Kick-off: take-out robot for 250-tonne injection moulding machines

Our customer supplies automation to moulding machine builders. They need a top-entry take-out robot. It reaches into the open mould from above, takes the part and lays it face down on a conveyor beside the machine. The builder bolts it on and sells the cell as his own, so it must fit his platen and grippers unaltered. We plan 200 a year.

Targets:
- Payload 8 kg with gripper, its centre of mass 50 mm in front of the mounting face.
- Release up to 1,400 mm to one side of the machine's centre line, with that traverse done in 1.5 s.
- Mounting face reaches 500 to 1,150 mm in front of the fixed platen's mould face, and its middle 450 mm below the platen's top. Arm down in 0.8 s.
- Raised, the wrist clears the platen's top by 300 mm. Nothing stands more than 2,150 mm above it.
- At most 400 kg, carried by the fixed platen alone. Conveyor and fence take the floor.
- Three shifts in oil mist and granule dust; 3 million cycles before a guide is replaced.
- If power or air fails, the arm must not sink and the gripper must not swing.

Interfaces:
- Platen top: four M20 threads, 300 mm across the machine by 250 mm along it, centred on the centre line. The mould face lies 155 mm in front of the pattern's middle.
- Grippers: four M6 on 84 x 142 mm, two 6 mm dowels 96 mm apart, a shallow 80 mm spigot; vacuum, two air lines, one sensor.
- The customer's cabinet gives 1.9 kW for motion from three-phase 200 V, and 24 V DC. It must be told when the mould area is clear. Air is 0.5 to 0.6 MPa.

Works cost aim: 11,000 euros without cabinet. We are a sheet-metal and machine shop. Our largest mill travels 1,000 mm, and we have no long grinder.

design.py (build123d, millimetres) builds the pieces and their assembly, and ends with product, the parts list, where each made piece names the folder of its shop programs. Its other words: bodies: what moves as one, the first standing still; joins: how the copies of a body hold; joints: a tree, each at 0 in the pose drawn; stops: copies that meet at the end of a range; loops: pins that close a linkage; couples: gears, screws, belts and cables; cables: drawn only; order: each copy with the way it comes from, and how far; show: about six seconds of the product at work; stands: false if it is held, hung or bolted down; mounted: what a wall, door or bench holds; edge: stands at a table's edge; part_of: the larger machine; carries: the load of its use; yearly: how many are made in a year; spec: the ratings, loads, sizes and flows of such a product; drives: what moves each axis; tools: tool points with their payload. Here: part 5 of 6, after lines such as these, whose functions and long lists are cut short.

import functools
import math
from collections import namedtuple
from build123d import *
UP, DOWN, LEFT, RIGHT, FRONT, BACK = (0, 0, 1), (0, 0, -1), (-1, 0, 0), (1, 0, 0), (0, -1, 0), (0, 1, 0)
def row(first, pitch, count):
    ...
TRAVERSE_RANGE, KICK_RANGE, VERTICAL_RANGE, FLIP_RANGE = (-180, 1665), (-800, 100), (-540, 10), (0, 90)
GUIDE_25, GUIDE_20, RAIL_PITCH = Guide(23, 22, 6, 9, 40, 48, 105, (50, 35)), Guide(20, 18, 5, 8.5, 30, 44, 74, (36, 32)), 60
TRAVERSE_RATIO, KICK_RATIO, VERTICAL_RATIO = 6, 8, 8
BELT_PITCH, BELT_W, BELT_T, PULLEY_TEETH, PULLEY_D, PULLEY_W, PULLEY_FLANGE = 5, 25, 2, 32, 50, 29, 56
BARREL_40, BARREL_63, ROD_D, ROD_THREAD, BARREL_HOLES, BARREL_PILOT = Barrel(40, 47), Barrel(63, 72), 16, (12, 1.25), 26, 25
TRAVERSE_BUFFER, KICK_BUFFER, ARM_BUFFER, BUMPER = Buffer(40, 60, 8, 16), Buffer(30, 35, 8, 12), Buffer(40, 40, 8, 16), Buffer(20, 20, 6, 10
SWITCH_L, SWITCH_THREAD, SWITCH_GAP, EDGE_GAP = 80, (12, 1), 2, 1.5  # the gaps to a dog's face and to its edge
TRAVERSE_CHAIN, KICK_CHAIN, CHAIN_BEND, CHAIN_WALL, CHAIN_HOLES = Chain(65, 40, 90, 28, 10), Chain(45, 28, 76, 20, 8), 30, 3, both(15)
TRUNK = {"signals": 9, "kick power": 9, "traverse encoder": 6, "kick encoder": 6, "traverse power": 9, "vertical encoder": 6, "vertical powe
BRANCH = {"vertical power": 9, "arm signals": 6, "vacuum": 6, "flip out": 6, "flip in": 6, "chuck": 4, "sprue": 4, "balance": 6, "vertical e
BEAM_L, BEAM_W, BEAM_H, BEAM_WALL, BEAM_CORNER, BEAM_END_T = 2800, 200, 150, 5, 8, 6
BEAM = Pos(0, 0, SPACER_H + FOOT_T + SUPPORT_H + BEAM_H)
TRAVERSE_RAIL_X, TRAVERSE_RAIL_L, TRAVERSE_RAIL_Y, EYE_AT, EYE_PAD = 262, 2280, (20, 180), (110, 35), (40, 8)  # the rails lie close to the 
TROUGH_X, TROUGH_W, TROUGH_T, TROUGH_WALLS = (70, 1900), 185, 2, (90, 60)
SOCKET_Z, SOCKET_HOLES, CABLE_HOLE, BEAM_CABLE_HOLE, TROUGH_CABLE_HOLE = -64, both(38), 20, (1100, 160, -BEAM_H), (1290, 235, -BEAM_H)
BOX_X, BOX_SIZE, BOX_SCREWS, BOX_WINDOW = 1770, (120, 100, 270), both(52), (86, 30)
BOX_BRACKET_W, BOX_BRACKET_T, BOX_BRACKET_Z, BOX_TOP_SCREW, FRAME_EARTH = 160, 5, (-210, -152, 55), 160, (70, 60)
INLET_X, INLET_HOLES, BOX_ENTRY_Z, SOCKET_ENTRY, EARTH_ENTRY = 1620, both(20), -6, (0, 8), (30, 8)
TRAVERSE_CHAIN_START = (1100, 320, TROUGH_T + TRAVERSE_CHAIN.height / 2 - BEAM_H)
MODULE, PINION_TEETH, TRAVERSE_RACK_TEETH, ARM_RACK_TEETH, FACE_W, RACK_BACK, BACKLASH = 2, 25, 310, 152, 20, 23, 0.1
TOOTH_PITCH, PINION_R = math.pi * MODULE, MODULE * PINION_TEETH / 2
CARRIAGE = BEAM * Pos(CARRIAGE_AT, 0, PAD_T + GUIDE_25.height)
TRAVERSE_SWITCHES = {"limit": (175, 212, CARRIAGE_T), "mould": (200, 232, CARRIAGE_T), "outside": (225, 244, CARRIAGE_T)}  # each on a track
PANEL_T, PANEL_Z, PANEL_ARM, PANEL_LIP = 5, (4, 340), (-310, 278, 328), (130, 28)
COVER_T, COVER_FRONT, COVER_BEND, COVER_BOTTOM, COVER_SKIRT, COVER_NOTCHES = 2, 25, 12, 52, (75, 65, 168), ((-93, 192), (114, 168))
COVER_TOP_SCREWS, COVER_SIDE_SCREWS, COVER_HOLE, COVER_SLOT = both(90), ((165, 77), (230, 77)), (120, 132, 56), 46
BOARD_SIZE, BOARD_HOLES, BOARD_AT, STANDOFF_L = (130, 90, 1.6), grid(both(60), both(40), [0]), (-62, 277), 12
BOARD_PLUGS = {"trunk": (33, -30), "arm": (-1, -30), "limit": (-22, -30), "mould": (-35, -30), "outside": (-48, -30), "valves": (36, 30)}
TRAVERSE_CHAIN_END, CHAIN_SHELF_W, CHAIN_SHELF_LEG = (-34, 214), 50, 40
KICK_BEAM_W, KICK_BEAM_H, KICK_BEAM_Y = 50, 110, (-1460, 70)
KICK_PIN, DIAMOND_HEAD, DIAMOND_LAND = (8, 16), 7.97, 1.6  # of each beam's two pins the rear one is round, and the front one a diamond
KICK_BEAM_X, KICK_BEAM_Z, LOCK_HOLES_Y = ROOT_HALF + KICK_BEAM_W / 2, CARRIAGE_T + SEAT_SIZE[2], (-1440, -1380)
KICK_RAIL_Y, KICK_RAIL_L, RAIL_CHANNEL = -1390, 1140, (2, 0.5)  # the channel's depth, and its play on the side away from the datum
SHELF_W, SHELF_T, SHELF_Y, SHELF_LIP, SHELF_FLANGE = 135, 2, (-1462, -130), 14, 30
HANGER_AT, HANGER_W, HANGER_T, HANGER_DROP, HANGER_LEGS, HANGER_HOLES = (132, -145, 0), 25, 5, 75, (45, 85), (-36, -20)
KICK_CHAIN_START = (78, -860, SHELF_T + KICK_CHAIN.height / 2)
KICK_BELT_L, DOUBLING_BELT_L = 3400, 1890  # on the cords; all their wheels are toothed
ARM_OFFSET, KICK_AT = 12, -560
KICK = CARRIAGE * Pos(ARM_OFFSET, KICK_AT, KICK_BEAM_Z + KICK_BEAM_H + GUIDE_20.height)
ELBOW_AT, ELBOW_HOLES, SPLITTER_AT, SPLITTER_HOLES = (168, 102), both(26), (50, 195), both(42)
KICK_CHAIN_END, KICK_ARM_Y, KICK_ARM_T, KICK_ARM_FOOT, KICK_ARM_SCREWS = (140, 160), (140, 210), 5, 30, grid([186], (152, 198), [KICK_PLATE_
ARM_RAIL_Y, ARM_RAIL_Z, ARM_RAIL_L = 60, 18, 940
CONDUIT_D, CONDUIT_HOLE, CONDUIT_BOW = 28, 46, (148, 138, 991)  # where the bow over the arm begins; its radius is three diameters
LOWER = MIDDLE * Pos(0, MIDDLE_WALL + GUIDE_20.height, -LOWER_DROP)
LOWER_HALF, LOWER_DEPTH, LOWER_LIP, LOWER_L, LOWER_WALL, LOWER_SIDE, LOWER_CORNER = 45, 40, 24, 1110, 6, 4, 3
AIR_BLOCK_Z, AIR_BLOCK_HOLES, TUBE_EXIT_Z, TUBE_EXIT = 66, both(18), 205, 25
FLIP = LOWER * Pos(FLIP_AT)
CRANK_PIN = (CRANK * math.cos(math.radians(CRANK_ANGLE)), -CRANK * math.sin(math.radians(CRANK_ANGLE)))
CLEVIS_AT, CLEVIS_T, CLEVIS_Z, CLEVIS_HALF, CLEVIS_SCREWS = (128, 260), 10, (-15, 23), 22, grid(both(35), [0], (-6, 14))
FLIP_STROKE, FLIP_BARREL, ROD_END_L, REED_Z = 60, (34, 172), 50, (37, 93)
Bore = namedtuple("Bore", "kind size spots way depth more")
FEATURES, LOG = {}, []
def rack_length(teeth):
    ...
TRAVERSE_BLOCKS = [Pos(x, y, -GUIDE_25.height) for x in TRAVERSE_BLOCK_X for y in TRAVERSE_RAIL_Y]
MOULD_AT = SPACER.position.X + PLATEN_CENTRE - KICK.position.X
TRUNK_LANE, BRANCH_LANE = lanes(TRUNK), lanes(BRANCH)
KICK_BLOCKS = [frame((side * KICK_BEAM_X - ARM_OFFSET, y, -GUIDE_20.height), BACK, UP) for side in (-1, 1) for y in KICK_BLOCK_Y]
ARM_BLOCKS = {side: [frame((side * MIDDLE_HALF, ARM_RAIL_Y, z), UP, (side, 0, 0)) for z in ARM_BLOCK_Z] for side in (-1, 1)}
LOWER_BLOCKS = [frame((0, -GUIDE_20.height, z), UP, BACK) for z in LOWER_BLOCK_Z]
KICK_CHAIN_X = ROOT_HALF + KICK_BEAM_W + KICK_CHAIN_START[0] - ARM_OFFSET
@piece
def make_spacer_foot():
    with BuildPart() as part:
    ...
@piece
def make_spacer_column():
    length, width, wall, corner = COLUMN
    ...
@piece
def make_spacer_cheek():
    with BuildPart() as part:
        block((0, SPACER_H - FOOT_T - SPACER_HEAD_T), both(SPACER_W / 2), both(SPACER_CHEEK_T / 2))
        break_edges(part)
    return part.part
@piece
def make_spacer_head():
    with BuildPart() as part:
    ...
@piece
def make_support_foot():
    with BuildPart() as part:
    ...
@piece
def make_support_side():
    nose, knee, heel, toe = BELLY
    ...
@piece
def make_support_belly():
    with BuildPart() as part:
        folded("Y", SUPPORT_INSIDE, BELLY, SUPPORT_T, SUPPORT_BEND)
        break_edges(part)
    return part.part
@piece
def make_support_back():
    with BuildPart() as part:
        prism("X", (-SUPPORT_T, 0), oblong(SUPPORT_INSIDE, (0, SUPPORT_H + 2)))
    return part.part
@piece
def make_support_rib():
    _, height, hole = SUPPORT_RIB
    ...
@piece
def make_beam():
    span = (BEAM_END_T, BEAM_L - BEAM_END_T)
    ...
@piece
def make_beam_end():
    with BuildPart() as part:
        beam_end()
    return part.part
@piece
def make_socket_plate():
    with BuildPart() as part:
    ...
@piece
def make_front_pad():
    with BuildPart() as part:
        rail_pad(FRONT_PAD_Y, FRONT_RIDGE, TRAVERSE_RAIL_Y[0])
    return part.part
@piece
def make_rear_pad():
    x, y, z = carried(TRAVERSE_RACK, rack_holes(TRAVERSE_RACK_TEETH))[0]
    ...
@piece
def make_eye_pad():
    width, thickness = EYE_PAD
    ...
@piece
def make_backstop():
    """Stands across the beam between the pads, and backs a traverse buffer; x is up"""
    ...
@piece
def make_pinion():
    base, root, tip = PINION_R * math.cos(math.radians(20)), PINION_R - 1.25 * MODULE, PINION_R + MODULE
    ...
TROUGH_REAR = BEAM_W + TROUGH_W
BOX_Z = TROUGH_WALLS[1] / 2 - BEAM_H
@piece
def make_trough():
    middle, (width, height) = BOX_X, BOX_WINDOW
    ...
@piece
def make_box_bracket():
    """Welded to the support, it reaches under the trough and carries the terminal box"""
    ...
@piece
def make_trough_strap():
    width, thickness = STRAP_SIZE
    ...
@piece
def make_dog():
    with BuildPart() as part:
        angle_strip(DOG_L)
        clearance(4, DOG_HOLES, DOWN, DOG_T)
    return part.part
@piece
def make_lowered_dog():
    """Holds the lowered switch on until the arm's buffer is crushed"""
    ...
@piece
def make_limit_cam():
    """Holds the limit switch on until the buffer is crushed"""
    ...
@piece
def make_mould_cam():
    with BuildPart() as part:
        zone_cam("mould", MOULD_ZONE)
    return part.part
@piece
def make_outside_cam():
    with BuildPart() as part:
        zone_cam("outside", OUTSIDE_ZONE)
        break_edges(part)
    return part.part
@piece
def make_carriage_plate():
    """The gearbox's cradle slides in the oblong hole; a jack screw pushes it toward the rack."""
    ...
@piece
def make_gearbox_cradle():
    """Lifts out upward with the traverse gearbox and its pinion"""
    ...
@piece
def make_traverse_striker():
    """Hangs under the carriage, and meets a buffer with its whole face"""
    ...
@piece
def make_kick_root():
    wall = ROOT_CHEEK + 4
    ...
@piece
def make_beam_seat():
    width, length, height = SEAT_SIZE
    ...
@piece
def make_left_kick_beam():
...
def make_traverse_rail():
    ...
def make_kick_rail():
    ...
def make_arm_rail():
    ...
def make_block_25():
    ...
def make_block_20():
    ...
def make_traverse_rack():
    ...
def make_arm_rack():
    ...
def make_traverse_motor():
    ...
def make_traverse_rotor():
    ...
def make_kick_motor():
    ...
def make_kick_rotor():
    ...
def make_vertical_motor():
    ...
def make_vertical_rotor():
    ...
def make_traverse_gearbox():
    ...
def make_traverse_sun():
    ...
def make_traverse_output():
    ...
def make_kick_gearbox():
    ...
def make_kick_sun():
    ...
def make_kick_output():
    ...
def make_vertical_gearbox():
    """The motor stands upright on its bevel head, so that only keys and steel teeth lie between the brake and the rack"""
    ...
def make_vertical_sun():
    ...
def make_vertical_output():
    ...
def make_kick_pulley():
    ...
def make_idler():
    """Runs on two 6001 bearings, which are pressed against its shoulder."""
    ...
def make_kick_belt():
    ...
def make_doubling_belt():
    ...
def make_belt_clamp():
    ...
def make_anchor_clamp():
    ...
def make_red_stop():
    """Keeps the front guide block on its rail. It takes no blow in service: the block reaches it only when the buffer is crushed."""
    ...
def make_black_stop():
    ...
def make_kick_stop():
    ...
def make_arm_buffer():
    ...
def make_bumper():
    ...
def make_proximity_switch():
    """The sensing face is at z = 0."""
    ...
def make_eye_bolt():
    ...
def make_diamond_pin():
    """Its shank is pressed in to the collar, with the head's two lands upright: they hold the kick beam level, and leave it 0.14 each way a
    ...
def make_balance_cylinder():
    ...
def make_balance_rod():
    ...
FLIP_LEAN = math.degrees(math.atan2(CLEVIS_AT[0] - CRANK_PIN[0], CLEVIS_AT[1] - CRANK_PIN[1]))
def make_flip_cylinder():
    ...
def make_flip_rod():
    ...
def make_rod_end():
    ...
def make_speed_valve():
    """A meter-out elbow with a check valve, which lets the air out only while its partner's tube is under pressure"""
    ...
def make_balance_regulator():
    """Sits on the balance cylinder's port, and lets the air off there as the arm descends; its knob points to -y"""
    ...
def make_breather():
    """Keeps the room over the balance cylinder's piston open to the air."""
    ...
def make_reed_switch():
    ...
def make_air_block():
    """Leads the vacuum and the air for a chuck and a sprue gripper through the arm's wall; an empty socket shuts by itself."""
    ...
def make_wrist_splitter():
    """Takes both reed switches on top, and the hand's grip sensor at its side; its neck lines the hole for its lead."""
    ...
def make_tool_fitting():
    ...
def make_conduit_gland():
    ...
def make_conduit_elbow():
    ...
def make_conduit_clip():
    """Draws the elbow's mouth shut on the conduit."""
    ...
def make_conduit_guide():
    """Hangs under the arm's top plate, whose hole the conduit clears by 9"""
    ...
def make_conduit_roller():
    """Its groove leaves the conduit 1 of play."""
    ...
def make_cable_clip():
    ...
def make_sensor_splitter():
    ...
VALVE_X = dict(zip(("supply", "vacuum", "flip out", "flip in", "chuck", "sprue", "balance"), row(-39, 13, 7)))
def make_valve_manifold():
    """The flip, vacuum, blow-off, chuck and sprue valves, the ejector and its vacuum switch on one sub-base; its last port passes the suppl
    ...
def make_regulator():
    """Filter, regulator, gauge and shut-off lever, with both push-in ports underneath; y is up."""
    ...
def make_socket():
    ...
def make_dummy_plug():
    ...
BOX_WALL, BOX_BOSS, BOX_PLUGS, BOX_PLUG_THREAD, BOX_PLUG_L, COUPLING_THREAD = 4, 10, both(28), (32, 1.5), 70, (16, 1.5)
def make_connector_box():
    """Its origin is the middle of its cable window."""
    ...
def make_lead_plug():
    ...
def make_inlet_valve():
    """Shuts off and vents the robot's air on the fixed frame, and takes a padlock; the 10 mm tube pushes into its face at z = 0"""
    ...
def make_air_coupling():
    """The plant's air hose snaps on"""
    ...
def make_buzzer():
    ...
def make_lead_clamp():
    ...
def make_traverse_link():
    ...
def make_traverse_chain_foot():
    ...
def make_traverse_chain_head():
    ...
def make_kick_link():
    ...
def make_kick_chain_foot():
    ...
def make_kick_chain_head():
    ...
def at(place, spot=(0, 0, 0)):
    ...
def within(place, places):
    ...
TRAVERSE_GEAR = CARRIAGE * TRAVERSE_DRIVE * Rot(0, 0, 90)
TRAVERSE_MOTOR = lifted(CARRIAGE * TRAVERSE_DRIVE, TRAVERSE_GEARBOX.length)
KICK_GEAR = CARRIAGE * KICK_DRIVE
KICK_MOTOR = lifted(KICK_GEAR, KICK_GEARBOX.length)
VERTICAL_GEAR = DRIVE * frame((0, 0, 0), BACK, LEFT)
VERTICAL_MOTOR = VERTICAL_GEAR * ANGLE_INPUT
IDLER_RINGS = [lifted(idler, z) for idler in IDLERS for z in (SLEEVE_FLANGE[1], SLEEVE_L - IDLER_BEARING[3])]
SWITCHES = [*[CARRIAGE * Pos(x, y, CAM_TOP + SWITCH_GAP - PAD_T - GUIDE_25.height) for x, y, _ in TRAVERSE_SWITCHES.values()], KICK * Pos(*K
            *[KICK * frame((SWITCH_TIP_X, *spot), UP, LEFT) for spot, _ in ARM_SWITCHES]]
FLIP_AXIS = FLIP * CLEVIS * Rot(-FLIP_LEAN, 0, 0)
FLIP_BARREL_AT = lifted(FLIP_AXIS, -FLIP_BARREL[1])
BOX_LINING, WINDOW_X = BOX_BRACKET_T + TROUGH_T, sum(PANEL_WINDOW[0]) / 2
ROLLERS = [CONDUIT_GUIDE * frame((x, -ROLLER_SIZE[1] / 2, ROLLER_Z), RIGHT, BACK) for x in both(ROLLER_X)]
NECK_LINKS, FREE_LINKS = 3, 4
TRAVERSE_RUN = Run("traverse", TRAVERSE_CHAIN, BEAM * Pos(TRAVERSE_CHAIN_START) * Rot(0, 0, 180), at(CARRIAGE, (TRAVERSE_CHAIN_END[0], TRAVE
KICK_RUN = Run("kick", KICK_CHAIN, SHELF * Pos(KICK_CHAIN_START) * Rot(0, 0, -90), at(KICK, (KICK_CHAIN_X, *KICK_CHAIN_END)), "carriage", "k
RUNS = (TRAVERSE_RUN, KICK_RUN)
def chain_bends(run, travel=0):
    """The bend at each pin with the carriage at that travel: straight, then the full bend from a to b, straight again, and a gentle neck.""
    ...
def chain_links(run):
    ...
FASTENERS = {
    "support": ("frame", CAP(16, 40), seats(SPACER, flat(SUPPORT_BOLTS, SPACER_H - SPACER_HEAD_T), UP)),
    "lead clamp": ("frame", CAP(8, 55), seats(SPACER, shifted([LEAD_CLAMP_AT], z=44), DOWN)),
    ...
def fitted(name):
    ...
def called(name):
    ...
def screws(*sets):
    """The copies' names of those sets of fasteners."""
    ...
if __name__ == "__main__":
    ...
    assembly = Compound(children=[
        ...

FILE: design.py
        *fitted("ISO4762 M5x25"),  # Cap screw M5x25
        *fitted("ISO4762 M5x35"),  # Cap screw M5x35
        *fitted("ISO4762 M6x12"),  # Cap screw M6x12
        *fitted("ISO4762 M6x16"),  # Cap screw M6x16
        *fitted("ISO4762 M6x20"),  # Cap screw M6x20
        *fitted("ISO4762 M6x25"),  # Cap screw M6x25
        *fitted("ISO4762 M6x30"),  # Cap screw M6x30
        *fitted("ISO4762 M6x40"),  # Cap screw M6x40
        *fitted("ISO4762 M6x45"),  # Cap screw M6x45
        *fitted("ISO4762 M8x20"),  # Cap screw M8x20
        *fitted("ISO4762 M8x25"),  # Cap screw M8x25
        *fitted("ISO4762 M8x30"),  # Cap screw M8x30
        *fitted("ISO4762 M8x35"),  # Cap screw M8x35
        *fitted("ISO4762 M8x40"),  # Cap screw M8x40
        *fitted("ISO4762 M8x55"),  # Cap screw M8x55
        *fitted("ISO4762 M10x40"),  # Cap screw M10x40
        *fitted("ISO4762 M16x40"),  # Cap screw M16x40
        *fitted("ISO7380 M3x8"),  # Button screw M3x8
        *fitted("ISO7380 M4x8"),  # Button screw M4x8
        *fitted("ISO7380 M4x10"),  # Button screw M4x10
        *fitted("ISO7380 M4x12"),  # Button screw M4x12
        *fitted("ISO7380 M5x8"),  # Button screw M5x8
        *fitted("ISO7380 M5x10"),  # Button screw M5x10
        *fitted("ISO7380 M5x12"),  # Button screw M5x12
        *fitted("ISO7380 M5x16"),  # Button screw M5x16
        *fitted("ISO7380 M6x8"),  # Button screw M6x8
        *fitted("ISO7380 M6x20"),  # Button screw M6x20
        *fitted("ISO7380 M6x25"),  # Button screw M6x25
        *fitted("ISO7380 M8x20"),  # Button screw M8x20
        *fitted("ISO7380 M8x35"),  # Button screw M8x35
        *fitted("ISO10642 M5x16"),  # Countersunk screw M5x16
        *fitted("ISO10642 M5x20"),  # Countersunk screw M5x20
        *fitted("ISO4017 M6x20"),  # Stop screw M6x20
        *fitted("ISO4017 M6x30"),  # Stop screw M6x30
        *fitted("ISO4026 M4x5"),  # Set screw M4x5
        *fitted("ISO4026 M5x6"),  # Set screw M5x6
        *fitted("ISO4026 M5x8"),  # Set screw M5x8
        *fitted("ISO4026 M6x16"),  # Set screw M6x16
        *fitted("ISO4026 M8x25"),  # Set screw M8x25
        *fitted("ISO4032 M6"),  # Nut M6
        *fitted("ISO4032 M10"),  # Nut M10
        *fitted("ISO4035 M12x1"),  # Thin nut M12x1
        *fitted("ISO4035 M12x1.25"),  # Thin nut M12x1.25
        *fitted("ISO10511 M4"),  # Lock nut M4
        *fitted("ISO7089 M5"),  # Washer M5
        *fitted("ISO7089 M6"),  # Washer M6
        *fitted("ISO7089 M8"),  # Washer M8
        *fitted("ISO7089 M10"),  # Washer M10
        *fitted("ISO7089 M12"),  # Washer M12
        *fitted("ISO2338 6x16"),  # Dowel 6x16
        *fitted("ISO2338 8x16"),  # Dowel 8x16
        *fitted("ISO2338 8x24"),  # Dowel 8x24
        *fitted("ISO2338 10x30"),  # Dowel 10x30
        *fitted("ISO2338 12x40"),  # Dowel 12x40
        *fitted("ISO2338 12x50"),  # Dowel 12x50
        *fitted("ROD M8x30"),  # Threaded rod M8x30
        *fitted("ROD M10x190"),  # Threaded rod M10x190
        *fitted("STANDOFF M3x12"),  # Standoff M3x12
    ])


# ================================================================ The product
CREAM, WHITE, GREY, BRIGHT, BLACK = "#e9e1c6 paint", "#f1ece0 paint", "#48443f paint", "anodised aluminium", "black plastic"
S235, DC01, AL, PROFILE = "mild steel S235", "steel DC01", "aluminium 6061-T6", "aluminium 6063-T6"
MADE = {
    (S235, CREAM): ["Spacer foot", "Spacer column", "Spacer cheek", "Spacer head", "Support foot", "Support side", "Support belly", "Support back", "Support rib", "Beam", "Socket plate", "Beam end",
                    "Front pad", "Rear pad", "Eye pad", "Backstop", "Trough strap", "Box bracket", "Kick drive bracket", "Junction panel", "Chain shelf"],
    (S235, GREY): ["Kick chain arm"],
    (S235, "zinc steel"): ["Cable hanger", "Traverse striker", "Kick backstop", "Stop arm"],
    (DC01, CREAM): ["Trough", "Shelf", "Carriage cover", "Cover side"],
    (DC01, GREY): ["Hood band", "Hood front", "Hood lid"],
    (DC01, "zinc steel"): ["Dog", "Lowered dog", "Limit cam", "Mould cam", "Outside cam", "Switch guard"],
    ("steel C45", "blackened steel"): ["Pinion"],
    ("steel C45", "steel"): ["Flip shaft"],
    ("free-cutting steel 11SMnPb30", "blackened steel"): ["Idler sleeve", "Idler spacer", "Flip ring"],
    ("aluminium A356", CREAM): ["Kick root"],
    (AL, CREAM): ["Carriage plate", "Beam seat", "Carriage face"],
    (AL, WHITE): ["Beam cap", "Kick plate", "Arm foot plate", "Arm top plate"],
    (PROFILE, WHITE): ["Left kick beam", "Right kick beam", "Middle stage", "Lower stage"],
    (AL, BRIGHT): ["Gearbox cradle", "Tie plate", "Idler slide", "Left cheek", "Right cheek", "Belt anchor", "Clamp pad", "Stop post", "Drive bracket", "Hood plate", "Rail end", "Rail stop", "Pulley block",
                   "Rod lug", "Striker", "Arm plug", "Wrist housing", "Flip bracket", "Bearing cap", "Clevis"],
    (AL, "#b99c6b paint"): ["Tool plate"],
    ("ABS", "#ece5cf plastic"): ["Nose"],
    ("FR4", "green"): ["IO board"],
}


def threads_of(maker):
    """The threads that a piece of the assembly was drawn with."""
    threads = [{"male": bore.kind == "stud", "d": bore.size, "pitch": bore.more["pitch"], "from": spot, "to": tuple(Vector(spot) + Vector(bore.way) * bore.depth)}
               for bore in FEATURES.get(maker, []) if isinstance(bore, Bore) and bore.kind in ("tap", "stud") for spot in bore.spots]
    return {"threads": threads} if threads else {}


def made(name, material, finish):
    folder = name.lower().replace(" ", "_")
    return {"folder": folder, "material": material, "finish": finish, **threads_of(f"make_{folder}")}


def unit(name, make, grams, material, finish):
    return {"bought": name, "grams": grams, "material": material, "finish": finish, **threads_of(make.__name__)}


STEEL, BEARING_STEEL, BRASS, NYLON = "alloy steel 42CrMo4", "bearing steel 100Cr6", "brass C360", "PA6-GF30"
GUIDES = {name: f"linear guide size {size}, rail {length} long" for name, size, length in (("traverse", "25 with long blocks", TRAVERSE_RAIL_L), ("kick", 20, KICK_RAIL_L), ("arm", 20, ARM_RAIL_L))}
RACK, BUFFER = "rack module 2, 20 x 25 x {}, hardened and ground".format, "urethane buffer {0.diameter} x {0.length} with M{0.stud} stud".format
ROLLER_GUIDE = f"roller guide for {CONDUIT_D} mm conduit"
SERVOS = {"traverse": "AC servo motor 200 V 750 W 3000 rpm, 2.4 N m, with 17-bit encoder", "kick": "AC servo motor 200 V 400 W 3000 rpm, 1.3 N m, with 17-bit encoder",
          "vertical": "AC servo motor 200 V 750 W 3000 rpm, 2.4 N m, with 17-bit encoder and 24 V spring-applied brake 3.8 N m"}
GEARBOXES = {"traverse": f"planetary gearbox size 90, {TRAVERSE_RATIO}:1", "kick": f"planetary gearbox size 70, {KICK_RATIO}:1", "vertical": f"right-angle planetary gearbox size 90, {VERTICAL_RATIO}:1"}
BALANCER, FLIPPER = f"air cylinder {BARREL_40.bore} bore x 630 stroke, low friction, long rod thread", f"air cylinder {BARREL_63.bore} bore x {FLIP_STROKE} stroke, cushioned, rear eye, magnetic piston"
BOUGHT = {
    "Traverse rail": unit(GUIDES["traverse"], make_traverse_rail, 7500, BEARING_STEEL, "#4a4038 steel"),
    "Traverse block": unit(GUIDES["traverse"], make_block_25, 690, BEARING_STEEL, "blackened steel"),
    "Kick rail": unit(GUIDES["kick"], make_kick_rail, 2600, BEARING_STEEL, "steel"),
    "Kick block": unit(GUIDES["kick"], make_block_20, 250, BEARING_STEEL, "steel"),
    "Arm rail": unit(GUIDES["arm"], make_arm_rail, 2150, BEARING_STEEL, "steel"),
    "Arm block": unit(GUIDES["arm"], make_block_20, 250, BEARING_STEEL, "steel"),
    "Traverse rack": unit(RACK(rack_length(TRAVERSE_RACK_TEETH)), make_traverse_rack, 6800, "steel C45", "steel"),
    "Arm rack": unit(RACK(rack_length(ARM_RACK_TEETH)), make_arm_rack, 3350, "steel C45", "steel"),
    "End washer": {"bought": "large plain washer 9 x 28 x 3", "material": S235, "finish": "zinc steel"},
    "Traverse motor": unit(SERVOS["traverse"], make_traverse_motor, 1750, AL, "black paint"),
    "Traverse rotor": unit(SERVOS["traverse"], make_traverse_rotor, 550, STEEL, "steel"),
    "Kick motor": unit(SERVOS["kick"], make_kick_motor, 950, AL, "black paint"),
    "Kick rotor": unit(SERVOS["kick"], make_kick_rotor, 300, STEEL, "steel"),
    "Vertical motor": unit(SERVOS["vertical"], make_vertical_motor, 2250, AL, "black paint"),
    "Vertical rotor": unit(SERVOS["vertical"], make_vertical_rotor, 650, STEEL, "steel"),
    "Traverse gearbox": unit(GEARBOXES["traverse"], make_traverse_gearbox, 2300, STEEL, "steel"),
    "Traverse sun": unit(GEARBOXES["traverse"], make_traverse_sun, 300, STEEL, "steel"),
    "Traverse output": unit(GEARBOXES["traverse"], make_traverse_output, 800, STEEL, "steel"),
    "Kick gearbox": unit(GEARBOXES["kick"], make_kick_gearbox, 950, STEEL, "steel"),
    "Kick sun": unit(GEARBOXES["kick"], make_kick_sun, 150, STEEL, "steel"),
    "Kick output": unit(GEARBOXES["kick"], make_kick_output, 300, STEEL, "steel"),
    "Vertical gearbox": unit(GEARBOXES["vertical"], make_vertical_gearbox, 3500, STEEL, "steel"),
    "Vertical sun": unit(GEARBOXES["vertical"], make_vertical_sun, 150, STEEL, "steel"),
    "Vertical output": unit(GEARBOXES["vertical"], make_vertical_output, 1100, STEEL, "steel"),
    "Kick pulley": unit("timing pulley 32-5M-25, keyed, bore 16", make_kick_pulley, 170, AL, "aluminium"),
    "Idler": unit("timing idler pulley 32-5M-25, bored for two 6001", make_idler, 110, AL, "aluminium"),
    "Kick belt": unit(f"timing belt 5M-25, polyurethane with steel cords, {KICK_BELT_L} long", make_kick_belt, 350, "TPU", "white plastic"),
    "Doubling belt": unit(f"timing belt 5M-25, polyurethane with steel cords, {DOUBLING_BELT_L} long", make_doubling_belt, 200, "TPU", "white plastic"),
    "Belt clamp": unit("toothed clamp plate for 5M-25 belt", make_belt_clamp, 30, AL, "aluminium"),
    "Anchor clamp": unit("toothed clamp plate for 5M-25 belt, tapped", make_anchor_clamp, 85, S235, "zinc steel"),
    "Red stop": unit("sleeved urethane stop block 60 x 40 x 46, red", make_red_stop, 150, "TPU", "#e0243c plastic"),
    "Black stop": unit(BUFFER(TRAVERSE_BUFFER), make_black_stop, 115, "TPU", BLACK),
    "Kick stop": unit(BUFFER(KICK_BUFFER), make_kick_stop, 45, "TPU", BLACK),
    "Arm buffer": unit(BUFFER(ARM_BUFFER), make_arm_buffer, 85, "TPU", BLACK),
    "Bumper": unit(BUFFER(BUMPER), make_bumper, 15, "TPU", BLACK),
    "Diamond pin": unit("diamond locating pin with collar, {} m6 x {}, head e8, hardened and ground".format(*KICK_PIN), make_diamond_pin, 6, BEARING_STEEL, "steel"),
    "Eye bolt": unit("eye bolt DIN 580 M10", make_eye_bolt, 110, "steel C45", "zinc steel"),
    "Proximity switch": unit("inductive proximity switch M12, 24 V, 4 mm range", make_proximity_switch, 40, BRASS, "#d96f48 plastic"),
    "Reed switch": unit("cylinder reed switch 24 V with band clamp", make_reed_switch, 15, "stainless steel 304", BLACK),
    "Sensor splitter": unit("M8 sensor distribution box, 24 V, three switch ports and one of 5 poles", make_sensor_splitter, 70, NYLON, BLACK),
    "Wrist splitter": unit("M8 sensor distribution box, 24 V, 3 ports", make_wrist_splitter, 25, NYLON, BLACK),
    "Cable clip": unit("P-clip for 4 mm cable", make_cable_clip, 1, "PA6", BLACK),
    "Connector box": unit("terminal box 120 x 100 x 270 with sockets for the cabinet's leads", make_connector_box, 1700, AL, CREAM),
    "Power plug": unit("circular plug, keyed, 16 poles 250 V 16 A", make_lead_plug, 220, AL, "black paint"),
    "Signal plug": unit("circular plug, keyed, 48 poles 50 V 3 A", make_lead_plug, 220, AL, "black paint"),
    "Inlet valve": unit("lockable 3/2 shut-off and exhaust valve, with a push-in socket for 10 mm tube", make_inlet_valve, 260, AL, "aluminium"),
    "Air coupling": unit("air coupling plug M16", make_air_coupling, 40, BRASS, "nickel"),
    "Lead clamp": unit("twin cable clamp 24 and 20", make_lead_clamp, 60, NYLON, BLACK),
    "Buzzer": unit("alarm buzzer 24 V 1 W", make_buzzer, 90, "ABS", "#f1e6c4 plastic"),
    "Interlock socket": unit("surface socket, 10 poles, for fence and conveyor", make_socket, 260, AL, "#c9c6c2 paint"),
    "Dummy plug": unit("blanking plug M20, without contacts", make_dummy_plug, 25, NYLON, BLACK),
    "Balance cylinder": unit(BALANCER, make_balance_cylinder, 1100, AL, "aluminium"),
    "Balance rod": unit(BALANCER, make_balance_rod, 1350, "steel C45", "chrome"),
    "Flip cylinder": unit(FLIPPER, make_flip_cylinder, 1000, AL, "aluminium"),
    "Flip rod": unit(FLIPPER, make_flip_rod, 360, "steel C45", "chrome"),
    "Rod end": unit("rod end bearing, bore 12, M12 x 1.25", make_rod_end, 115, "steel C45", "zinc steel"),
    "Speed valve": unit("meter-out elbow G1/8 with pilot check valve, for 6 mm tube", make_speed_valve, 40, BRASS, "nickel"),
    "Breather": unit("breather G1/8 with filter and silencer", make_breather, 180, AL, WHITE),
    "Balance regulator": unit("precision relieving regulator G1/8 with swivel nipple, set to 0.35 MPa", make_balance_regulator, 140, AL, "aluminium"),
    "Air block": unit("bulkhead block with self-closing push-in sockets, 6 mm and 2 x 4 mm", make_air_block, 30, AL, "nickel"),
    "Tool fitting": unit("push-in elbow M5 for 6 mm tube", make_tool_fitting, 6, BRASS, "nickel"),
    "Valve manifold": unit("valve manifold 24 V 6 x 1 W with vacuum ejector and vacuum switch", make_valve_manifold, 900, AL, "#d8d8d2 paint"),
    "Filter regulator": unit("filter-regulator with gauge and shut-off valve, 0.6 MPa", make_regulator, 700, AL, "#efe4a6 paint"),
    "Conduit elbow": unit("flanged elbow for 28 mm conduit", make_conduit_elbow, 90, NYLON, BLACK),
    "Conduit gland": unit("gland M20 for 28 mm conduit", make_conduit_gland, 25, NYLON, BLACK),
    "Conduit clip": unit("hose clip 38", make_conduit_clip, 25, "stainless steel 304", "steel"),
    "Conduit guide": unit(ROLLER_GUIDE, make_conduit_guide, 110, NYLON, BLACK),
    "Conduit roller": unit(ROLLER_GUIDE, make_conduit_roller, 20, "acetal (POM)", BLACK),
    "Traverse chain foot": unit("cable chain 65 pitch, fixed bracket with strain relief", make_traverse_chain_foot, 40, NYLON, BLACK),
    "Traverse link": unit("cable chain link 65 pitch, 90 x 40", make_traverse_link, 60, NYLON, BLACK),
    "Traverse chain head": unit("cable chain 65 pitch, moving bracket with strain relief", make_traverse_chain_head, 40, NYLON, BLACK),
    "Kick chain foot": unit("cable chain 45 pitch, fixed bracket with strain relief", make_kick_chain_foot, 18, NYLON, BLACK),
    "Kick link": unit("cable chain link 45 pitch, 76 x 28", make_kick_link, 29, NYLON, BLACK),
    "Kick chain head": unit("cable chain 45 pitch, moving bracket with strain relief", make_kick_chain_head, 18, NYLON, BLACK),
    **{f"{name} grommet": {"bought": f"slit rubber grommet for a {hole} hole in {wall} mm", "material": "rubber EPDM", "finish": "black rubber"} for name, hole, wall in
       (("Sheet", CABLE_HOLE, TROUGH_T), ("Cover", COVER_HOLE[2], COVER_T), ("Beam", CABLE_HOLE, BEAM_WALL), ("Socket", CABLE_HOLE, BEAM_END_T), ("Tube", TUBE_EXIT, LOWER_WALL), ("Panel", "86 x 28", PANEL_T))},
    "Box grommet": {"bought": "slit rubber entry grommet IP54 for an 86 x 30 window, that seals and grips nine cables", "material": "rubber EPDM", "finish": "black rubber"},
    **{f"Idler {side} ring": {"bought": "BEARING 6001"} for side in ("inner", "outer")},
    **{f"Flip {side} ring": {"bought": "BEARING 6002"} for side in ("inner", "outer")},
    **{called(kind): {"bought": kind} for _, kind, _ in FASTENERS.values()},
}


def copies(*names):
    """'Dog' is Dog-1; ('Dog', 2, 3) is Dog-2 and Dog-3."""
    return [copy for name in names for copy in ([f"{name}-1"] if isinstance(name, str) else [f"{name[0]}-{k}" for k in name[1:]])]


def link_body(run, k):
    return run.fixed if k < 0 else f"{run.name} link {k + 1}"


def link_copy(run, k):
    return f"{run.name.capitalize()} link-{k + 1}"


BODIES = {
    "frame": copies("Beam"),
    "carriage": copies("Carriage plate", ("Traverse block", 1, 2, 3, 4), ("Traverse striker", 1, 2), "Gearbox cradle", "Traverse gearbox", "Traverse motor", ("Proximity switch", 1, 2, 3), "Kick root", ("Beam seat", 1, 2), ("Diamond pin", 1, 2),
                       "Kick drive bracket", "Kick gearbox", "Kick motor", "Kick belt", "Left kick beam", "Right kick beam", ("Kick rail", 1, 2), ("Kick backstop", 1, 2), ("Kick stop", 1, 2), ("Beam cap", 1, 2), "Tie plate", "Nose",
                       "Idler slide", "Idler sleeve", "Idler spacer", ("Idler inner ring", 1, 2), "Shelf", "Cable hanger", ("Dog", 1, 2), "Junction panel", "IO board", "Valve manifold", "Filter regulator", "Chain shelf",
                       "Carriage cover", ("Cover side", 1, 2), ("Cover grommet", 1, 2), "Panel grommet", "Traverse chain head", "Kick chain foot"),
    "traverse pinion": copies("Pinion", "End washer", "Traverse output"),
    "traverse rotor": copies("Traverse rotor", "Traverse sun"),
    "kick pulley": copies("Kick pulley", "Kick output"),
    "kick rotor": copies("Kick rotor", "Kick sun"),
    "kick idler": copies("Idler", ("Idler outer ring", 1, 2)),
    "kick carriage": copies("Kick plate", ("Kick block", 1, 2, 3, 4), "Left cheek", "Right cheek", ("Arm block", 1, 2, 3, 4), "Carriage face", "Switch guard", "Kick chain arm", "Kick chain head", "Belt anchor", "Anchor clamp",
                            "Clamp pad", "Belt clamp", "Stop post", "Arm buffer", "Bumper", ("Cable clip", 1, 2, 3), "Conduit elbow", "Conduit clip", "Sensor splitter", ("Proximity switch", 4, 5, 6), "Drive bracket",
                            "Vertical gearbox", "Vertical motor", "Hood plate", "Hood band", "Hood front", "Hood lid", ("Sheet grommet", 2), "Balance cylinder", "Breather", "Balance regulator"),
    "vertical pinion": copies(("Pinion", 2), ("End washer", 2), "Vertical output"),
    "vertical rotor": copies("Vertical rotor", "Vertical sun"),
    "middle stage": copies("Middle stage", ("Arm rail", 1, 2, 3), "Arm rack", ("Rail end", 1, 2), "Rail stop", "Arm foot plate", "Arm top plate", ("Pulley block", 1, 2), ("Idler sleeve", 2, 3), ("Idler spacer", 2, 3),
                           ("Idler inner ring", 3, 4, 5, 6), "Doubling belt", "Rod lug", "Striker", ("Dog", 3), "Lowered dog", "Balance rod", "Conduit guide"),
    "bottom idler": copies(("Idler", 2), ("Idler outer ring", 3, 4)),
    "top idler": copies(("Idler", 3), ("Idler outer ring", 5, 6)),
    "left roller": copies("Conduit roller"),
    "right roller": copies(("Conduit roller", 2)),
    "lower stage": copies("Lower stage", ("Arm block", 5, 6), ("Clamp pad", 2), ("Belt clamp", 2), "Arm plug", "Conduit gland", "Tube grommet", "Air block", "Wrist splitter", "Wrist housing", ("Stop arm", 1, 2),
                          ("Flip outer ring", 1, 2), ("Bearing cap", 1, 2), "Clevis"),
    "tool": copies("Flip bracket", "Flip shaft", ("Flip ring", 1, 2), ("Flip inner ring", 1, 2), "Tool plate", "Tool fitting"),
    "flip barrel": copies("Flip cylinder", ("Speed valve", 1, 2), ("Reed switch", 1, 2)),
    "flip rod": copies("Flip rod", "Rod end"),
    **{link_body(run, k): [link_copy(run, k)] for run in RUNS for k in range(run.chain.links)},
}


def joined(how, first, *others):
    return [[copies(first)[0], other, how] for other in copies(*others)]


JOINS = [
    *joined("weld", "Spacer foot", "Spacer column", ("Spacer cheek", 1, 2)), *joined("weld", "Spacer head", "Spacer column", ("Spacer cheek", 1, 2)),  # MAG fillets
    *joined("weld", "Support foot", ("Support side", 1, 2), "Support belly", "Support back"), *joined("weld", "Support side", "Support belly", "Support back", "Support rib"),
    *joined("weld", ("Support side", 2), "Support belly", "Support back", "Support rib", "Box bracket"),
    *joined("weld", "Beam", ("Support side", 1, 2), "Support belly", "Socket plate", "Beam end", ("Front pad", 1, 2, 3), ("Rear pad", 1, 2, 3), "Eye pad", ("Backstop", 1, 2)),
    *joined("weld", "Carriage cover", ("Cover side", 1, 2)), *joined("weld", "Hood band", "Hood front"),  # TIG corner seams
    *joined("clamp", "Flip cylinder", ("Reed switch", 1, 2)), *joined("clamp", "Conduit elbow", "Conduit clip"),
    *joined("press", "Kick root", ("Diamond pin", 1, 2)),
    *[join for k in (1, 2, 3) for join in joined("press", ("Idler", k), ("Idler outer ring", 2 * k - 1, 2 * k))],
    *[[pin, f"{holder}-1", "press"] for role, holder in (("left dowel", "Kick root"), ("right dowel", "Kick root"), ("root dowels", "Carriage plate"), ("cheek dowels", "Right cheek"), ("tool dowels", "Flip bracket"),
                                                         ("standoffs", "Junction panel")) for pin in screws(role)],
]


def joint(name, kind, on, moves, place, axis, span=None):
    return {"name": name, "type": kind, "on": on, "moves": moves, "at": at(place), "axis": axis, **({"range": span} if span else {})}


def wheel(name, on, place, axis):
    return joint(name, "hinge", on, name, place, axis)


def chain_axis(run):
    return tuple(round(v) for v in (run.foot * Pos(FRONT)).position - run.foot.position)


def chain_joints(run):
    """A link bends one way, and has a few degrees of play the other."""
    return [{**joint(f"{run.name} pin {k + 1}", "hinge", link_body(run, k - 1), link_body(run, k), place, chain_axis(run), (-bend - 6 * bool(k), CHAIN_BEND + 2 - bend)), "limp": True}
            for k, (place, bend) in enumerate(zip(chain_links(run), chain_bends(run)))]


FLIP_UP, FLIP_DOWN = ((0, side * math.sin(math.radians(FLIP_LEAN)), side * math.cos(math.radians(FLIP_LEAN))) for side in (1, -1))
JOINTS = [
    joint("traverse", "slide", "frame", "carriage", CARRIAGE * TRAVERSE_BLOCKS[0], RIGHT, TRAVERSE_RANGE),
    joint("kick", "slide", "carriage", "kick carriage", KICK * KICK_BLOCKS[0], BACK, KICK_RANGE),
    joint("vertical", "slide", "kick carriage", "middle stage", KICK * ARM_BLOCKS[-1][0], UP, VERTICAL_RANGE),
    joint("telescope", "slide", "middle stage", "lower stage", LOWER * LOWER_BLOCKS[0], UP, VERTICAL_RANGE),
    joint("flip", "hinge", "lower stage", "tool", FLIP, RIGHT, FLIP_RANGE),
    joint("flip barrel", "hinge", "lower stage", "flip barrel", FLIP_AXIS, RIGHT, (-5, 3)),
    joint("flip rod", "slide", "flip barrel", "flip rod", FLIP_BARREL_AT, FLIP_UP, (-1, FLIP_STROKE - 1)),
    wheel("traverse pinion", "carriage", TRAVERSE_GEAR, UP), wheel("traverse rotor", "carriage", TRAVERSE_MOTOR, UP),
    wheel("kick pulley", "carriage", KICK_GEAR, RIGHT), wheel("kick rotor", "carriage", KICK_MOTOR, RIGHT), wheel("kick idler", "carriage", IDLER_RINGS[0], RIGHT),
    wheel("vertical pinion", "kick carriage", VERTICAL_GEAR, RIGHT), wheel("vertical rotor", "kick carriage", VERTICAL_MOTOR, UP),
    wheel("bottom idler", "middle stage", IDLER_RINGS[2], RIGHT), wheel("top idler", "middle stage", IDLER_RINGS[4], RIGHT),
    wheel("left roller", "middle stage", ROLLERS[0], BACK), wheel("right roller", "middle stage", ROLLERS[1], BACK),
    *chain_joints(TRAVERSE_RUN), *chain_joints(KICK_RUN),
]
PINION_TURN, PULLEY_TURN = 360 / (PINION_TEETH * TOOTH_PITCH), 360 / (PULLEY_TEETH * BELT_PITCH)  # degrees a millimetre


def couple(follows, drive, ratio, first, second, **more):
    return {"follows": follows, "drive": drive, **({"ratio": ratio} if ratio else {}), "between": copies(first, second), **more}

COUPLES = [
    couple("traverse pinion", "traverse", PINION_TURN, "Pinion", "Traverse rack"),
    couple("traverse rotor", "traverse pinion", TRAVERSE_RATIO, "Traverse sun", "Traverse output", unit=True),
    couple("kick pulley", "kick", -PULLEY_TURN, "Kick pulley", "Belt clamp", belt="Kick belt-1"),
    couple("kick idler", "kick pulley", None, "Idler", "Kick pulley", belt="Kick belt-1"),
    couple("kick rotor", "kick pulley", KICK_RATIO, "Kick sun", "Kick output", unit=True),
    couple("vertical pinion", "vertical", PINION_TURN, ("Pinion", 2), "Arm rack"),
    couple("vertical rotor", "vertical pinion", VERTICAL_RATIO, "Vertical sun", "Vertical output", unit=True),
    couple("bottom idler", "vertical", -PULLEY_TURN, ("Idler", 2), "Anchor clamp", belt="Doubling belt-1"),
    couple("top idler", "bottom idler", None, ("Idler", 3), ("Idler", 2), belt="Doubling belt-1"),
    couple("telescope", "vertical", 1, ("Belt clamp", 2), "Anchor clamp", belt="Doubling belt-1"),
]


def servo(name, torque, ratio, turn, efficiency, brake=False):
    """Force and speed at the slide from the motor's rated torque; a servo gives three times that for a moment, and turns at 3000 rpm."""
    force = round(torque * ratio * efficiency * 1000 * math.radians(turn))
    return {"joint": name, "by": copies(f"{name.capitalize()} motor", f"{name.capitalize()} rotor"), "rated": force, "peak": 3 * force, "speed": round(3000 * 6 / ratio / turn), "brake": brake}


def flip_torque(bar):
    pin_y, pin_z = -CRANK_PIN[1], CRANK_PIN[0]
    lever = (pin_y * CLEVIS_AT[1] - pin_z * CLEVIS_AT[0]) / math.dist(CLEVIS_AT, (pin_y, pin_z))
    return round(bar / 10 * math.pi * (BARREL_63.bore ** 2 - ROD_D ** 2) / 4 * lever / 1000 * 0.85, 1)


# The controller holds the tool to 12 m/s2 on every axis.
DRIVES = [servo("traverse", 2.39, TRAVERSE_RATIO, PINION_TURN, 0.92), servo("kick", 1.27, KICK_RATIO, PULLEY_TURN, 0.92), servo("vertical", 2.39, VERTICAL_RATIO, PINION_TURN, 0.89, brake=True),
          {"joint": "flip", "by": copies("Flip cylinder", "Flip rod"), "rated": flip_torque(5), "peak": flip_torque(6), "speed": 180}]


# ---- Order of assembly
def put(names, way=None, travel=80):
    return {"put": names, **({"from": way, "travel": travel} if way else {})}


def fit(way, *names, travel=80):
    return put(copies(*names), way, travel)


def drive_in(way, *sets, travel=70):
    return put(screws(*sets), way, travel)


def group(name, way, travel, *steps):
    return [{"group": name, "steps": list(steps)}, put([f"@{name}"], way, travel)]


def laid(*names):
    return {"put": copies(*names), "in_place": "wound"}


def rail_screws(way, role, places, blocks, shift, guide=GUIDE_20):
    """First the screws that lie open; then the blocks are run aside for the rest."""
    covered = [name for name, seat in zip(screws(role), FASTENERS[role][2]) if any((seat.position - place.position).length < guide.block_l / 2 + 12 for place in places)]
    return [put([name for name in screws(role) if name not in covered], way, 130), {**put(covered, way, 130), "aside": dict.fromkeys(copies(blocks), shift)}]


def idler_steps(k, seat, washer, screw):
    rings = [[("Idler inner ring", n), ("Idler outer ring", n)] for n in (2 * k - 1, 2 * k)]
    return [fit(None, ("Idler", k)), fit(LEFT, *rings[0], travel=30), fit(RIGHT, ("Idler spacer", k), travel=30), fit(RIGHT, *rings[1], travel=30), fit(LEFT, ("Idler sleeve", k), travel=40), fit(LEFT, seat),
            put([washer], RIGHT, 30), put([screw], RIGHT, 50)]


def pinion_steps(k, name, way):
    return [fit(way, ("Pinion", k)), fit(way, ("End washer", k), travel=20), drive_in(way, f"{name} pinion end", travel=30), drive_in(BACK, f"{name} pinion", travel=20)]


def chain_steps(run):
    return [{"put": [link_copy(run, k)], "in_place": "opened"} for k in range(run.chain.links)]


TRAVERSE_BEAM = [
    fit(None, "Spacer foot"), fit(UP, "Spacer column", ("Spacer cheek", 1, 2)), fit(UP, "Spacer head"),
    *group("beam", UP, 200, fit(None, "Support foot"), fit(UP, "Support side"), fit(BACK, "Support belly", "Support back", "Support rib", travel=200), fit(BACK, ("Support side", 2)), fit(UP, "Beam"),
           fit(BACK, "Box bracket"), fit(LEFT, "Socket plate"), fit(RIGHT, "Beam end"), *[fit(UP, ("Front pad", k), ("Rear pad", k)) for k in (1, 2, 3)], fit(UP, "Eye pad", ("Backstop", 1, 2))),
    drive_in(DOWN, "support"), fit(UP, "Lead clamp"), drive_in(UP, "lead clamp"), fit(DOWN, ("Trough strap", 1, 2)), drive_in(DOWN, "straps"), fit(UP, "Trough", travel=250),
    fit(UP, "Traverse rail", ("Traverse block", 1, 3)), fit(UP, ("Traverse rail", 2), ("Traverse block", 2, 4)),
    *rail_screws(UP, "traverse rails", within(CARRIAGE, TRAVERSE_BLOCKS), ("Traverse block", 1, 2, 3, 4), (137, 0, 0), GUIDE_25),
    fit(UP, "Traverse rack"), drive_in(UP, "traverse rack"), fit(UP, "Red stop", "Eye bolt"), drive_in(UP, "red stop"), fit(RIGHT, "Black stop", travel=30), fit(LEFT, ("Black stop", 2), travel=30),
    fit(BACK, "Connector box"), drive_in(FRONT, "connector box", "box top", "frame earth washers", travel=30), drive_in(FRONT, "frame earth", travel=30), fit(FRONT, "Box grommet", travel=30),
    fit(DOWN, "Power plug", "Signal plug"), fit(UP, "Buzzer"), fit(BACK, "Inlet valve"), drive_in(FRONT, "inlet valve", travel=30), fit(BACK, "Air coupling"),
    drive_in(UP, "trough floor"), drive_in(BACK, "trough wall", travel=30), fit(BACK, ("Limit cam", 1, 2)), drive_in(BACK, "limit cams"), fit(BACK, "Mould cam", "Outside cam"), drive_in(BACK, "zone cams"),
    fit(DOWN, "Beam grommet", "Sheet grommet", travel=20), fit(LEFT, "Socket grommet", travel=20), fit(LEFT, "Interlock socket"), drive_in(LEFT, "socket"), fit(LEFT, "Dummy plug"), fit(UP, "Traverse chain foot"), drive_in(UP, "traverse chain foot"),
    drive_in(DOWN, "traverse chain foot nuts"),
]
TRAVERSE_CARRIAGE = [
    *group("carriage plate", UP, 100, fit(None, "Carriage plate"), fit(DOWN, ("Traverse striker", 1, 2)), drive_in(DOWN, "traverse strikers"), drive_in(UP, "root dowels")),
    drive_in(UP, "traverse blocks"), fit(UP, ("Proximity switch", 1, 2, 3), travel=100), drive_in(UP, "traverse switches"), fit(UP, "Kick root", travel=150), drive_in(UP, "root washers"), drive_in(UP, "root"),
    *group("traverse gearbox", UP, 200, fit(None, "Gearbox cradle"), fit(UP, "Traverse gearbox", "Traverse sun", "Traverse output", travel=100), drive_in(DOWN, "traverse gearbox"), *pinion_steps(1, "traverse", DOWN)),
    drive_in(FRONT, "jack", travel=60), drive_in(UP, "cradle washers", travel=130), drive_in(UP, "cradle", travel=130),
    fit(UP, "Traverse motor", "Traverse rotor"), drive_in(UP, "traverse motor", travel=130), fit(UP, "Kick drive bracket", travel=150), drive_in(UP, "kick bracket"),
    fit(RIGHT, "Kick gearbox", "Kick sun", "Kick output", travel=60), drive_in(LEFT, "kick gearbox"), fit(LEFT, "Kick pulley"), drive_in(FRONT, "kick pulley", travel=30), fit(RIGHT, "Kick motor", "Kick rotor"), drive_in(RIGHT, "kick motor", travel=120),
    fit(UP, ("Beam seat", 1, 2), travel=150), drive_in(UP, "beam seats"), drive_in(LEFT, "left dowel"), fit(LEFT, "Diamond pin"), drive_in(RIGHT, "right dowel"), fit(RIGHT, ("Diamond pin", 2)),
    fit(LEFT, "Left kick beam"), drive_in(LEFT, "left beam"), fit(RIGHT, "Right kick beam"), drive_in(RIGHT, "right beam"),
    fit(UP, "Kick rail", ("Kick block", 1, 2)), fit(UP, ("Kick rail", 2), ("Kick block", 3, 4)), *rail_screws(UP, "kick rails", within(KICK, KICK_BLOCKS), ("Kick block", 1, 2, 3, 4), (0, -400, 0)),
    fit(UP, ("Kick backstop", 1, 2)), drive_in(UP, "kick backstops"), fit(BACK, "Kick stop", travel=20), fit(FRONT, ("Kick stop", 2), travel=20),
    *group("kick idler", RIGHT, 80, *idler_steps(1, "Idler slide", *screws("kick idler washer", "kick idler"))), drive_in(RIGHT, "idler slide washers"), drive_in(RIGHT, "idler slide"),
    fit(FRONT, ("Beam cap", 1, 2)), fit(FRONT, "Tie plate"), drive_in(FRONT, "tie plate", "kick tension"),
    fit(RIGHT, "Shelf"), drive_in(RIGHT, "shelf"), fit(DOWN, "Cable hanger"), fit(UP, ("Dog", 1, 2), "Kick chain foot"), drive_in(UP, "hanger", "kick dogs", "kick chain foot"),
    drive_in(DOWN, "kick dogs nuts", "kick chain foot nuts", travel=30),
    *group("panel", BACK, 150, fit(None, "Junction panel"), drive_in(BACK, "standoffs", travel=20), fit(FRONT, "IO board", "Valve manifold", "Filter regulator"), drive_in(FRONT, "board", "manifold"),
           drive_in(FRONT, "panel earth washers"), drive_in(FRONT, "panel earth"), fit(BACK, "Chain shelf", "Panel grommet"), drive_in(BACK, "regulator", "chain shelf")),
    drive_in(BACK, "panel", travel=30), fit(UP, "Traverse chain head"), drive_in(UP, "traverse chain head"),
]
WRIST = [
    fit(None, "Wrist housing"), drive_in(FRONT, "upright stop nut"), drive_in(FRONT, "upright stop"),
    fit(DOWN, ("Stop arm", 1, 2)), drive_in(DOWN, "stop arms"), drive_in(DOWN, "flipped stops"), drive_in(UP, "flipped stop nuts", travel=20),
    *group("flip bracket", FRONT, 110, fit(None, "Flip bracket"), fit(BACK, "Rod end"), drive_in(RIGHT, "crank pin"), drive_in(BACK, "crank pin screw")), fit(RIGHT, "Flip shaft", travel=100), drive_in(DOWN, "flip shaft"),
    *[step for k, way, name in ((1, LEFT, "left"), (2, RIGHT, "right")) for step in (fit(way, ("Flip ring", k)), fit(way, ("Flip inner ring", k), ("Flip outer ring", k)), fit(way, ("Bearing cap", k)), drive_in(way, f"{name} cap"))],
    drive_in(FRONT, "tool dowels"), fit(FRONT, "Tool plate"), drive_in(FRONT, "tool plate", "tool screws"), fit(DOWN, "Tool fitting"),
]
TELESCOPE = [
    fit(None, "Middle stage"), fit(BACK, ("Arm rail", 3), ("Arm block", 5, 6), travel=130), *rail_screws(BACK, "inner rail", within(LOWER, LOWER_BLOCKS), ("Arm block", 5, 6), (0, 0, -400)),
    fit(BACK, ("Rail end", 1, 2), travel=130), drive_in(FRONT, "rail ends"),
    fit(LEFT, "Arm rail", ("Arm block", 1, 2)), *rail_screws(LEFT, "left arm rail", within(KICK, ARM_BLOCKS[-1]), ("Arm block", 1, 2), (0, 0, 300)),
    fit(RIGHT, ("Arm rail", 2), ("Arm block", 3, 4)), *rail_screws(RIGHT, "right arm rail", within(KICK, ARM_BLOCKS[1]), ("Arm block", 3, 4), (0, 0, 300)),
    fit(LEFT, "Arm rack"), drive_in(LEFT, "arm rack"), fit(RIGHT, "Rail stop"), drive_in(RIGHT, "rail stop"),
    *group("lower stage", BACK, 150, fit(None, "Lower stage"), fit(UP, "Arm plug"), drive_in(BACK, "plug"), fit(UP, "Conduit gland")), drive_in(BACK, "lower blocks", travel=100),
    *[step for k, name in enumerate(("bottom idler", "top idler")) for step in group(name, BACK, 100, *idler_steps(k + 2, ("Pulley block", k + 1), screws("doubling washers")[k], screws("doubling idlers")[k]))],
    drive_in(LEFT, "pulley blocks washers"), drive_in(LEFT, "pulley blocks"), fit(BACK, ("Clamp pad", 2)), laid("Doubling belt"), {"put": copies(("Belt clamp", 2)), "path": [(0, 12, 0), (0, 0, 60)]}, drive_in(BACK, "lower clamp"),
    fit(DOWN, "Arm foot plate", travel=260), drive_in(DOWN, "foot plate"),
    fit(LEFT, "Left cheek"), drive_in(LEFT, "left cheek"), fit(RIGHT, "Right cheek"), drive_in(RIGHT, "right cheek"), drive_in(UP, "cheek dowels"), fit(DOWN, "Bumper", travel=20),
    fit(FRONT, "Carriage face"), drive_in(FRONT, "face"), fit(LEFT, ("Cable clip", 2, 3)), drive_in(LEFT, "cheek clips"),
    fit(LEFT, ("Proximity switch", 5), travel=100), drive_in(LEFT, "raised switch"), fit(LEFT, "Rod lug"), drive_in(LEFT, "lug"), drive_in(UP, "upper rod washer", travel=30),
]
KICK_CARRIAGE = [
    fit(UP, "Kick plate"), drive_in(UP, "kick blocks"), drive_in(FRONT, "guide earth"), fit(BACK, "Cable clip"), drive_in(BACK, "plate clips"),
    fit(UP, "Balance cylinder", "Balance rod", travel=260), drive_in(DOWN, "balance cylinder", travel=200),
    *group("telescope", DOWN, 950, *TELESCOPE), drive_in(UP, "right cheek top", "left cheek top", "face top"),
    fit(LEFT, "Striker"), drive_in(LEFT, "striker"), drive_in(UP, "post", travel=30), fit(UP, "Stop post", travel=30), fit(UP, "Arm buffer", travel=30),
    drive_in(DOWN, "lower rod washer"), drive_in(DOWN, "balance rod"), fit(UP, "Breather"), fit(BACK, "Balance regulator"),
    fit(BACK, "Clamp pad"), laid("Kick belt"), fit(RIGHT, "Belt clamp", travel=50), drive_in(DOWN, "kick clamp"), fit(FRONT, ("Dog", 3), "Lowered dog"), drive_in(FRONT, "arm dogs"), fit(FRONT, "Switch guard"), drive_in(FRONT, "guard"),
    fit(BACK, "Belt anchor"), drive_in(UP, "anchor"), {"put": copies("Anchor clamp"), "path": [(0, -13, 0), (0, 0, 250)]}, drive_in(BACK, "anchor clamp"),
    *group("vertical gearbox", LEFT, 170, fit(None, "Vertical gearbox", "Vertical sun", "Vertical output"), *pinion_steps(2, "vertical", RIGHT), fit(RIGHT, "Drive bracket"), drive_in(RIGHT, "vertical gearbox"),
           fit(LEFT, ("Proximity switch", 6), travel=100), drive_in(LEFT, "lowered switch")), drive_in(UP, "drive bracket washers"), drive_in(UP, "drive bracket", "kick earth"),
    *group("top plate", UP, 100, fit(None, "Arm top plate"), fit(DOWN, "Conduit guide", ("Conduit roller", 1, 2)), drive_in(UP, "conduit guide")), drive_in(UP, "top plate"),
    drive_in(UP, "tension rod", travel=100), drive_in(UP, "tension nut", travel=140), drive_in(UP, "lock nut", travel=140),
    fit(UP, "Vertical motor", "Vertical rotor"), drive_in(UP, "vertical motor", travel=140), fit(LEFT, "Hood plate"), drive_in(LEFT, "hood plate"),
    fit(UP, ("Proximity switch", 4)), drive_in(UP, "kick switch"), fit(UP, "Conduit elbow", "Sensor splitter"), drive_in(UP, "elbow", "splitter"), fit(UP, "Conduit clip", travel=30),
    fit(UP, "Kick chain arm"), drive_in(UP, "chain arm"), fit(UP, "Kick chain head"), drive_in(UP, "kick chain head"),
]
ORDER = [
    *TRAVERSE_BEAM, *TRAVERSE_CARRIAGE, *KICK_CARRIAGE,
    *group("wrist", DOWN, 100, *WRIST), drive_in(BACK, "spigot"), fit(RIGHT, "Air block"), drive_in(RIGHT, "air block"), fit(BACK, "Wrist splitter"), drive_in(BACK, "wrist splitter"),
    *group("flip cylinder", FLIP_UP, 40, fit(None, "Flip cylinder", "Flip rod"), fit(FLIP_DOWN, ("Reed switch", 2), travel=200), fit(FLIP_DOWN, "Reed switch", travel=150), fit(RIGHT, ("Speed valve", 1, 2)),
           drive_in(FLIP_DOWN, "rod end")),
    {"put": copies("Clevis"), "path": [(0, 0, 32), (0, 160, 0)]}, drive_in(BACK, "clevis", travel=160), drive_in(RIGHT, "clevis pin", travel=90), drive_in(BACK, "clevis pin screw"), fit(BACK, "Tube grommet", travel=20),
    *chain_steps(TRAVERSE_RUN), *chain_steps(KICK_RUN),
    *group("cover", UP, 320, fit(None, "Carriage cover"), fit(LEFT, "Cover side"), fit(RIGHT, ("Cover side", 2))), drive_in(UP, "cover top"), drive_in(LEFT, "cover left"), drive_in(RIGHT, "cover right"),
    fit(LEFT, "Cover grommet", travel=20), fit(RIGHT, ("Cover grommet", 2), travel=20),
    *group("hood", FRONT, 150, fit(None, "Hood band"), fit(FRONT, "Hood front")), drive_in(LEFT, "hood side washers"), drive_in(LEFT, "hood side"),
    fit(UP, "Hood lid", travel=260), drive_in(BACK, "hood lid"), fit(BACK, ("Sheet grommet", 2), travel=20),
    fit(FRONT, "Nose"), drive_in(DOWN, "nose below"), drive_in(UP, "nose above"),
]


def glide(run, start, stop, seconds, **others):
    count, parked = math.ceil(abs(stop - start) / (2 * run.chain.pitch)), chain_bends(run)
    return [{"move": {run.name: travel, **{f"{run.name} pin {k + 1}": round(bend - parked[k], 3) for k, bend in enumerate(chain_bends(run, travel)[:-FREE_LINKS])}, **(others if n == count - 1 else {})},
             "seconds": seconds / count, "steady": True} for n, travel in enumerate(row(start + (stop - start) / count, (stop - start) / count, count))]


PART_AT, PART_DEPTH = -480, -480
SHOW = [*glide(TRAVERSE_RUN, 0, MOULD_AT, 1.4), {"move": {"vertical": PART_DEPTH}, "seconds": 0.8}, *glide(KICK_RUN, 0, PART_AT, 0.5), *glide(KICK_RUN, PART_AT, PART_AT / 2, 0.3),
        {"move": {"vertical": 0}, "seconds": 0.8}, *glide(TRAVERSE_RUN, MOULD_AT, 0, 1.4), {"move": {"flip": 90, "vertical": -420}, "seconds": 0.8}, {"move": {"flip": 0, "vertical": 0}, "seconds": 0.8}]

# ---- Cables and tubes
def run_of(body, place, diameter, *corners):
    """Straight from corner to corner, and round each corner at three and a half diameters."""
    points = [Vector(at(place, corner)) for corner in corners]
    ways = [(b - a).normalized() for a, b in zip(points, points[1:])]
    stations = [(points[0], ways[0])]
    for corner, into, out in zip(points[1:], ways, ways[1:]):
        lead = diameter * max(1, 3.5 * math.tan(math.radians(into.get_angle(out)) / 2))
        stations += [(corner - into * lead, into), (corner + out * lead, out)]
    return [station(body, spot, way) for spot, way in (*stations, (points[-1], ways[-1]))]


def station(body, spot, way):
    return [body, [round(v, 2) for v in spot], [round(v, 4) for v in way.normalized()]]


def sweep_of(body, place, *stations):
    """A free loop through (spot, heading)."""
    return [station(body, Vector(at(place, spot)), Vector(at(place, way)) - place.position) for spot, way in stations]


def in_chain(run, lane):
    """Through the middle of each link, that far beside its centre line."""
    return [sweep_of(link_body(run, k), place, ((run.chain.pitch / 2, lane, 0), RIGHT))[0] for k, place in enumerate(chain_links(run))]


# Where each line lies in the cover's hole (y, z), and in the conduit
BRANCH_EXIT = {"vertical power": (106, 134), "arm signals": (116, 147), "vacuum": (116, 138), "flip out": (125, 146), "flip in": (125, 137), "chuck": (133, 131), "sprue": (133, 148), "balance": (134, 140), "vertical encoder": (120, 127)}
SWITCH_EXIT = {"limit": (130, 120), "mould": (130, 114), "outside": (123, 113)}
IN_CONDUIT = {"vacuum": (-3.5, 0), "flip out": (1.75, -3.05), "flip in": (1.75, 3.05), "chuck": (-2.9, -5), "sprue": (-2.9, 5), "wrist signals": (5.8, 0)}
PLUGGED, HEAD_Z, TERMINALS_Y = 4, TRAVERSE_CHAIN_END[1], TROUGH_REAR + BOX_BRACKET_T + BOX_SIZE[1] - BOX_WALL


def trunk(name, *onward):
    """From the terminal box, or the air from its inlet valve, along the trough and through the chain; the cables then turn in through the panel's window."""
    lane, size, (x, y, z) = TRUNK_LANE[name], TRUNK[name], TRAVERSE_CHAIN_START
    floor, turn_x = TROUGH_T + size / 2 + 0.5 - BEAM_H, WINDOW_X + lane
    from_x, from_y, from_z = (INLET_X, TROUGH_REAR + 14, BOX_Z) if name == "air" else (BOX_X - lane, TERMINALS_Y, BOX_Z + BOX_ENTRY_Z)
    start = run_of("frame", BEAM, size, (from_x, from_y, from_z), (from_x, y + lane, from_z), (from_x - 200, y + lane, floor), (x + 200, y + lane, floor), (x + 90, y + lane, z), (x + 30, y + lane, z))
    window = [] if name == "air" else [(turn_x, y + lane, HEAD_Z)]
    corners = [(TRAVERSE_CHAIN_END[0] + 30, y + lane, HEAD_Z), *window, *[(turn_x if a is None else a, y + lane if b is None else b, c) for a, b, c in onward]]
    return start + in_chain(TRAVERSE_RUN, -lane) + run_of("carriage", CARRIAGE, size, *corners)


def branch_out(name):
    """The corners from inside the cover's hole, over the hanger and up through the shelf to the kick chain."""
    x, radius, (y, z), shelf = KICK_CHAIN_X + ARM_OFFSET + BRANCH_LANE[name], BRANCH[name] / 2 + 0.5, BRANCH_EXIT[name], KICK_BEAM_Z + KICK_BEAM_H
    low, high, foot = shelf - HANGER_DROP + HANGER_T + radius, shelf + KICK_CHAIN_START[2], KICK_CHAIN_START[1]
    return [(100, y, z), (x, y, z), (x, HANGER_AT[1] + 45, low), (x, HANGER_AT[1] - 40, low), (x, -262, high), (x, -400, shelf + SHELF_T + radius), (x, foot + 160, shelf + SHELF_T + radius), (x, foot + 70, high), (x, foot + 20, high)]


def branch_on(name, *onward):
    x = KICK_CHAIN_X + BRANCH_LANE[name]
    return in_chain(KICK_RUN, BRANCH_LANE[name]) + run_of("kick carriage", KICK, BRANCH[name], (x, KICK_CHAIN_END[0] + 20, KICK_CHAIN_END[1]), *[(x if a is None else a, b, c) for a, b, c in onward])


def on_board(plug, rise=0):
    return at(BOARD, (*BOARD_PLUGS[plug], BOARD_SIZE[2] + rise))


def valve_port(name, drop=0):
    return at(MANIFOLD, (VALVE_X[name], -40 - drop, 10))


def tube(name, *onward):
    x, _, z = valve_port(name, 22)
    return run_of("carriage", CARRIAGE, BRANCH[name], valve_port(name), valve_port(name, 22), (x, 175, z), *branch_out(name)) + branch_on(name, *onward)


def switch_lead(k, name):
    (x, y, _), (hole_y, z), inside = TRAVERSE_SWITCHES[name], SWITCH_EXIT[name], (18 - 8 * k, 146)
    tail = SWITCHES[k].position.Z - CARRIAGE.position.Z + SWITCH_L
    return run_of("carriage", CARRIAGE, 4, (x, y, tail), (x, y, z), (x, hole_y, z), (110, hole_y, z), (70, inside[1] - 6 * (k > 1), z), (*inside, z), (*inside, 242 - 6 * k), on_board(name, 80), on_board(name))


def to_elbow(name):
    """The last corners on the kick carriage: in at the elbow's side, and up."""
    (x, y, z), (out, beside) = ELBOW_PORT, IN_CONDUIT[name]
    return [(None, y + beside, z + out), (ELBOW_AT[0] + out, y + beside, z + out), (ELBOW_AT[0] + out, y + beside, z + 40)]
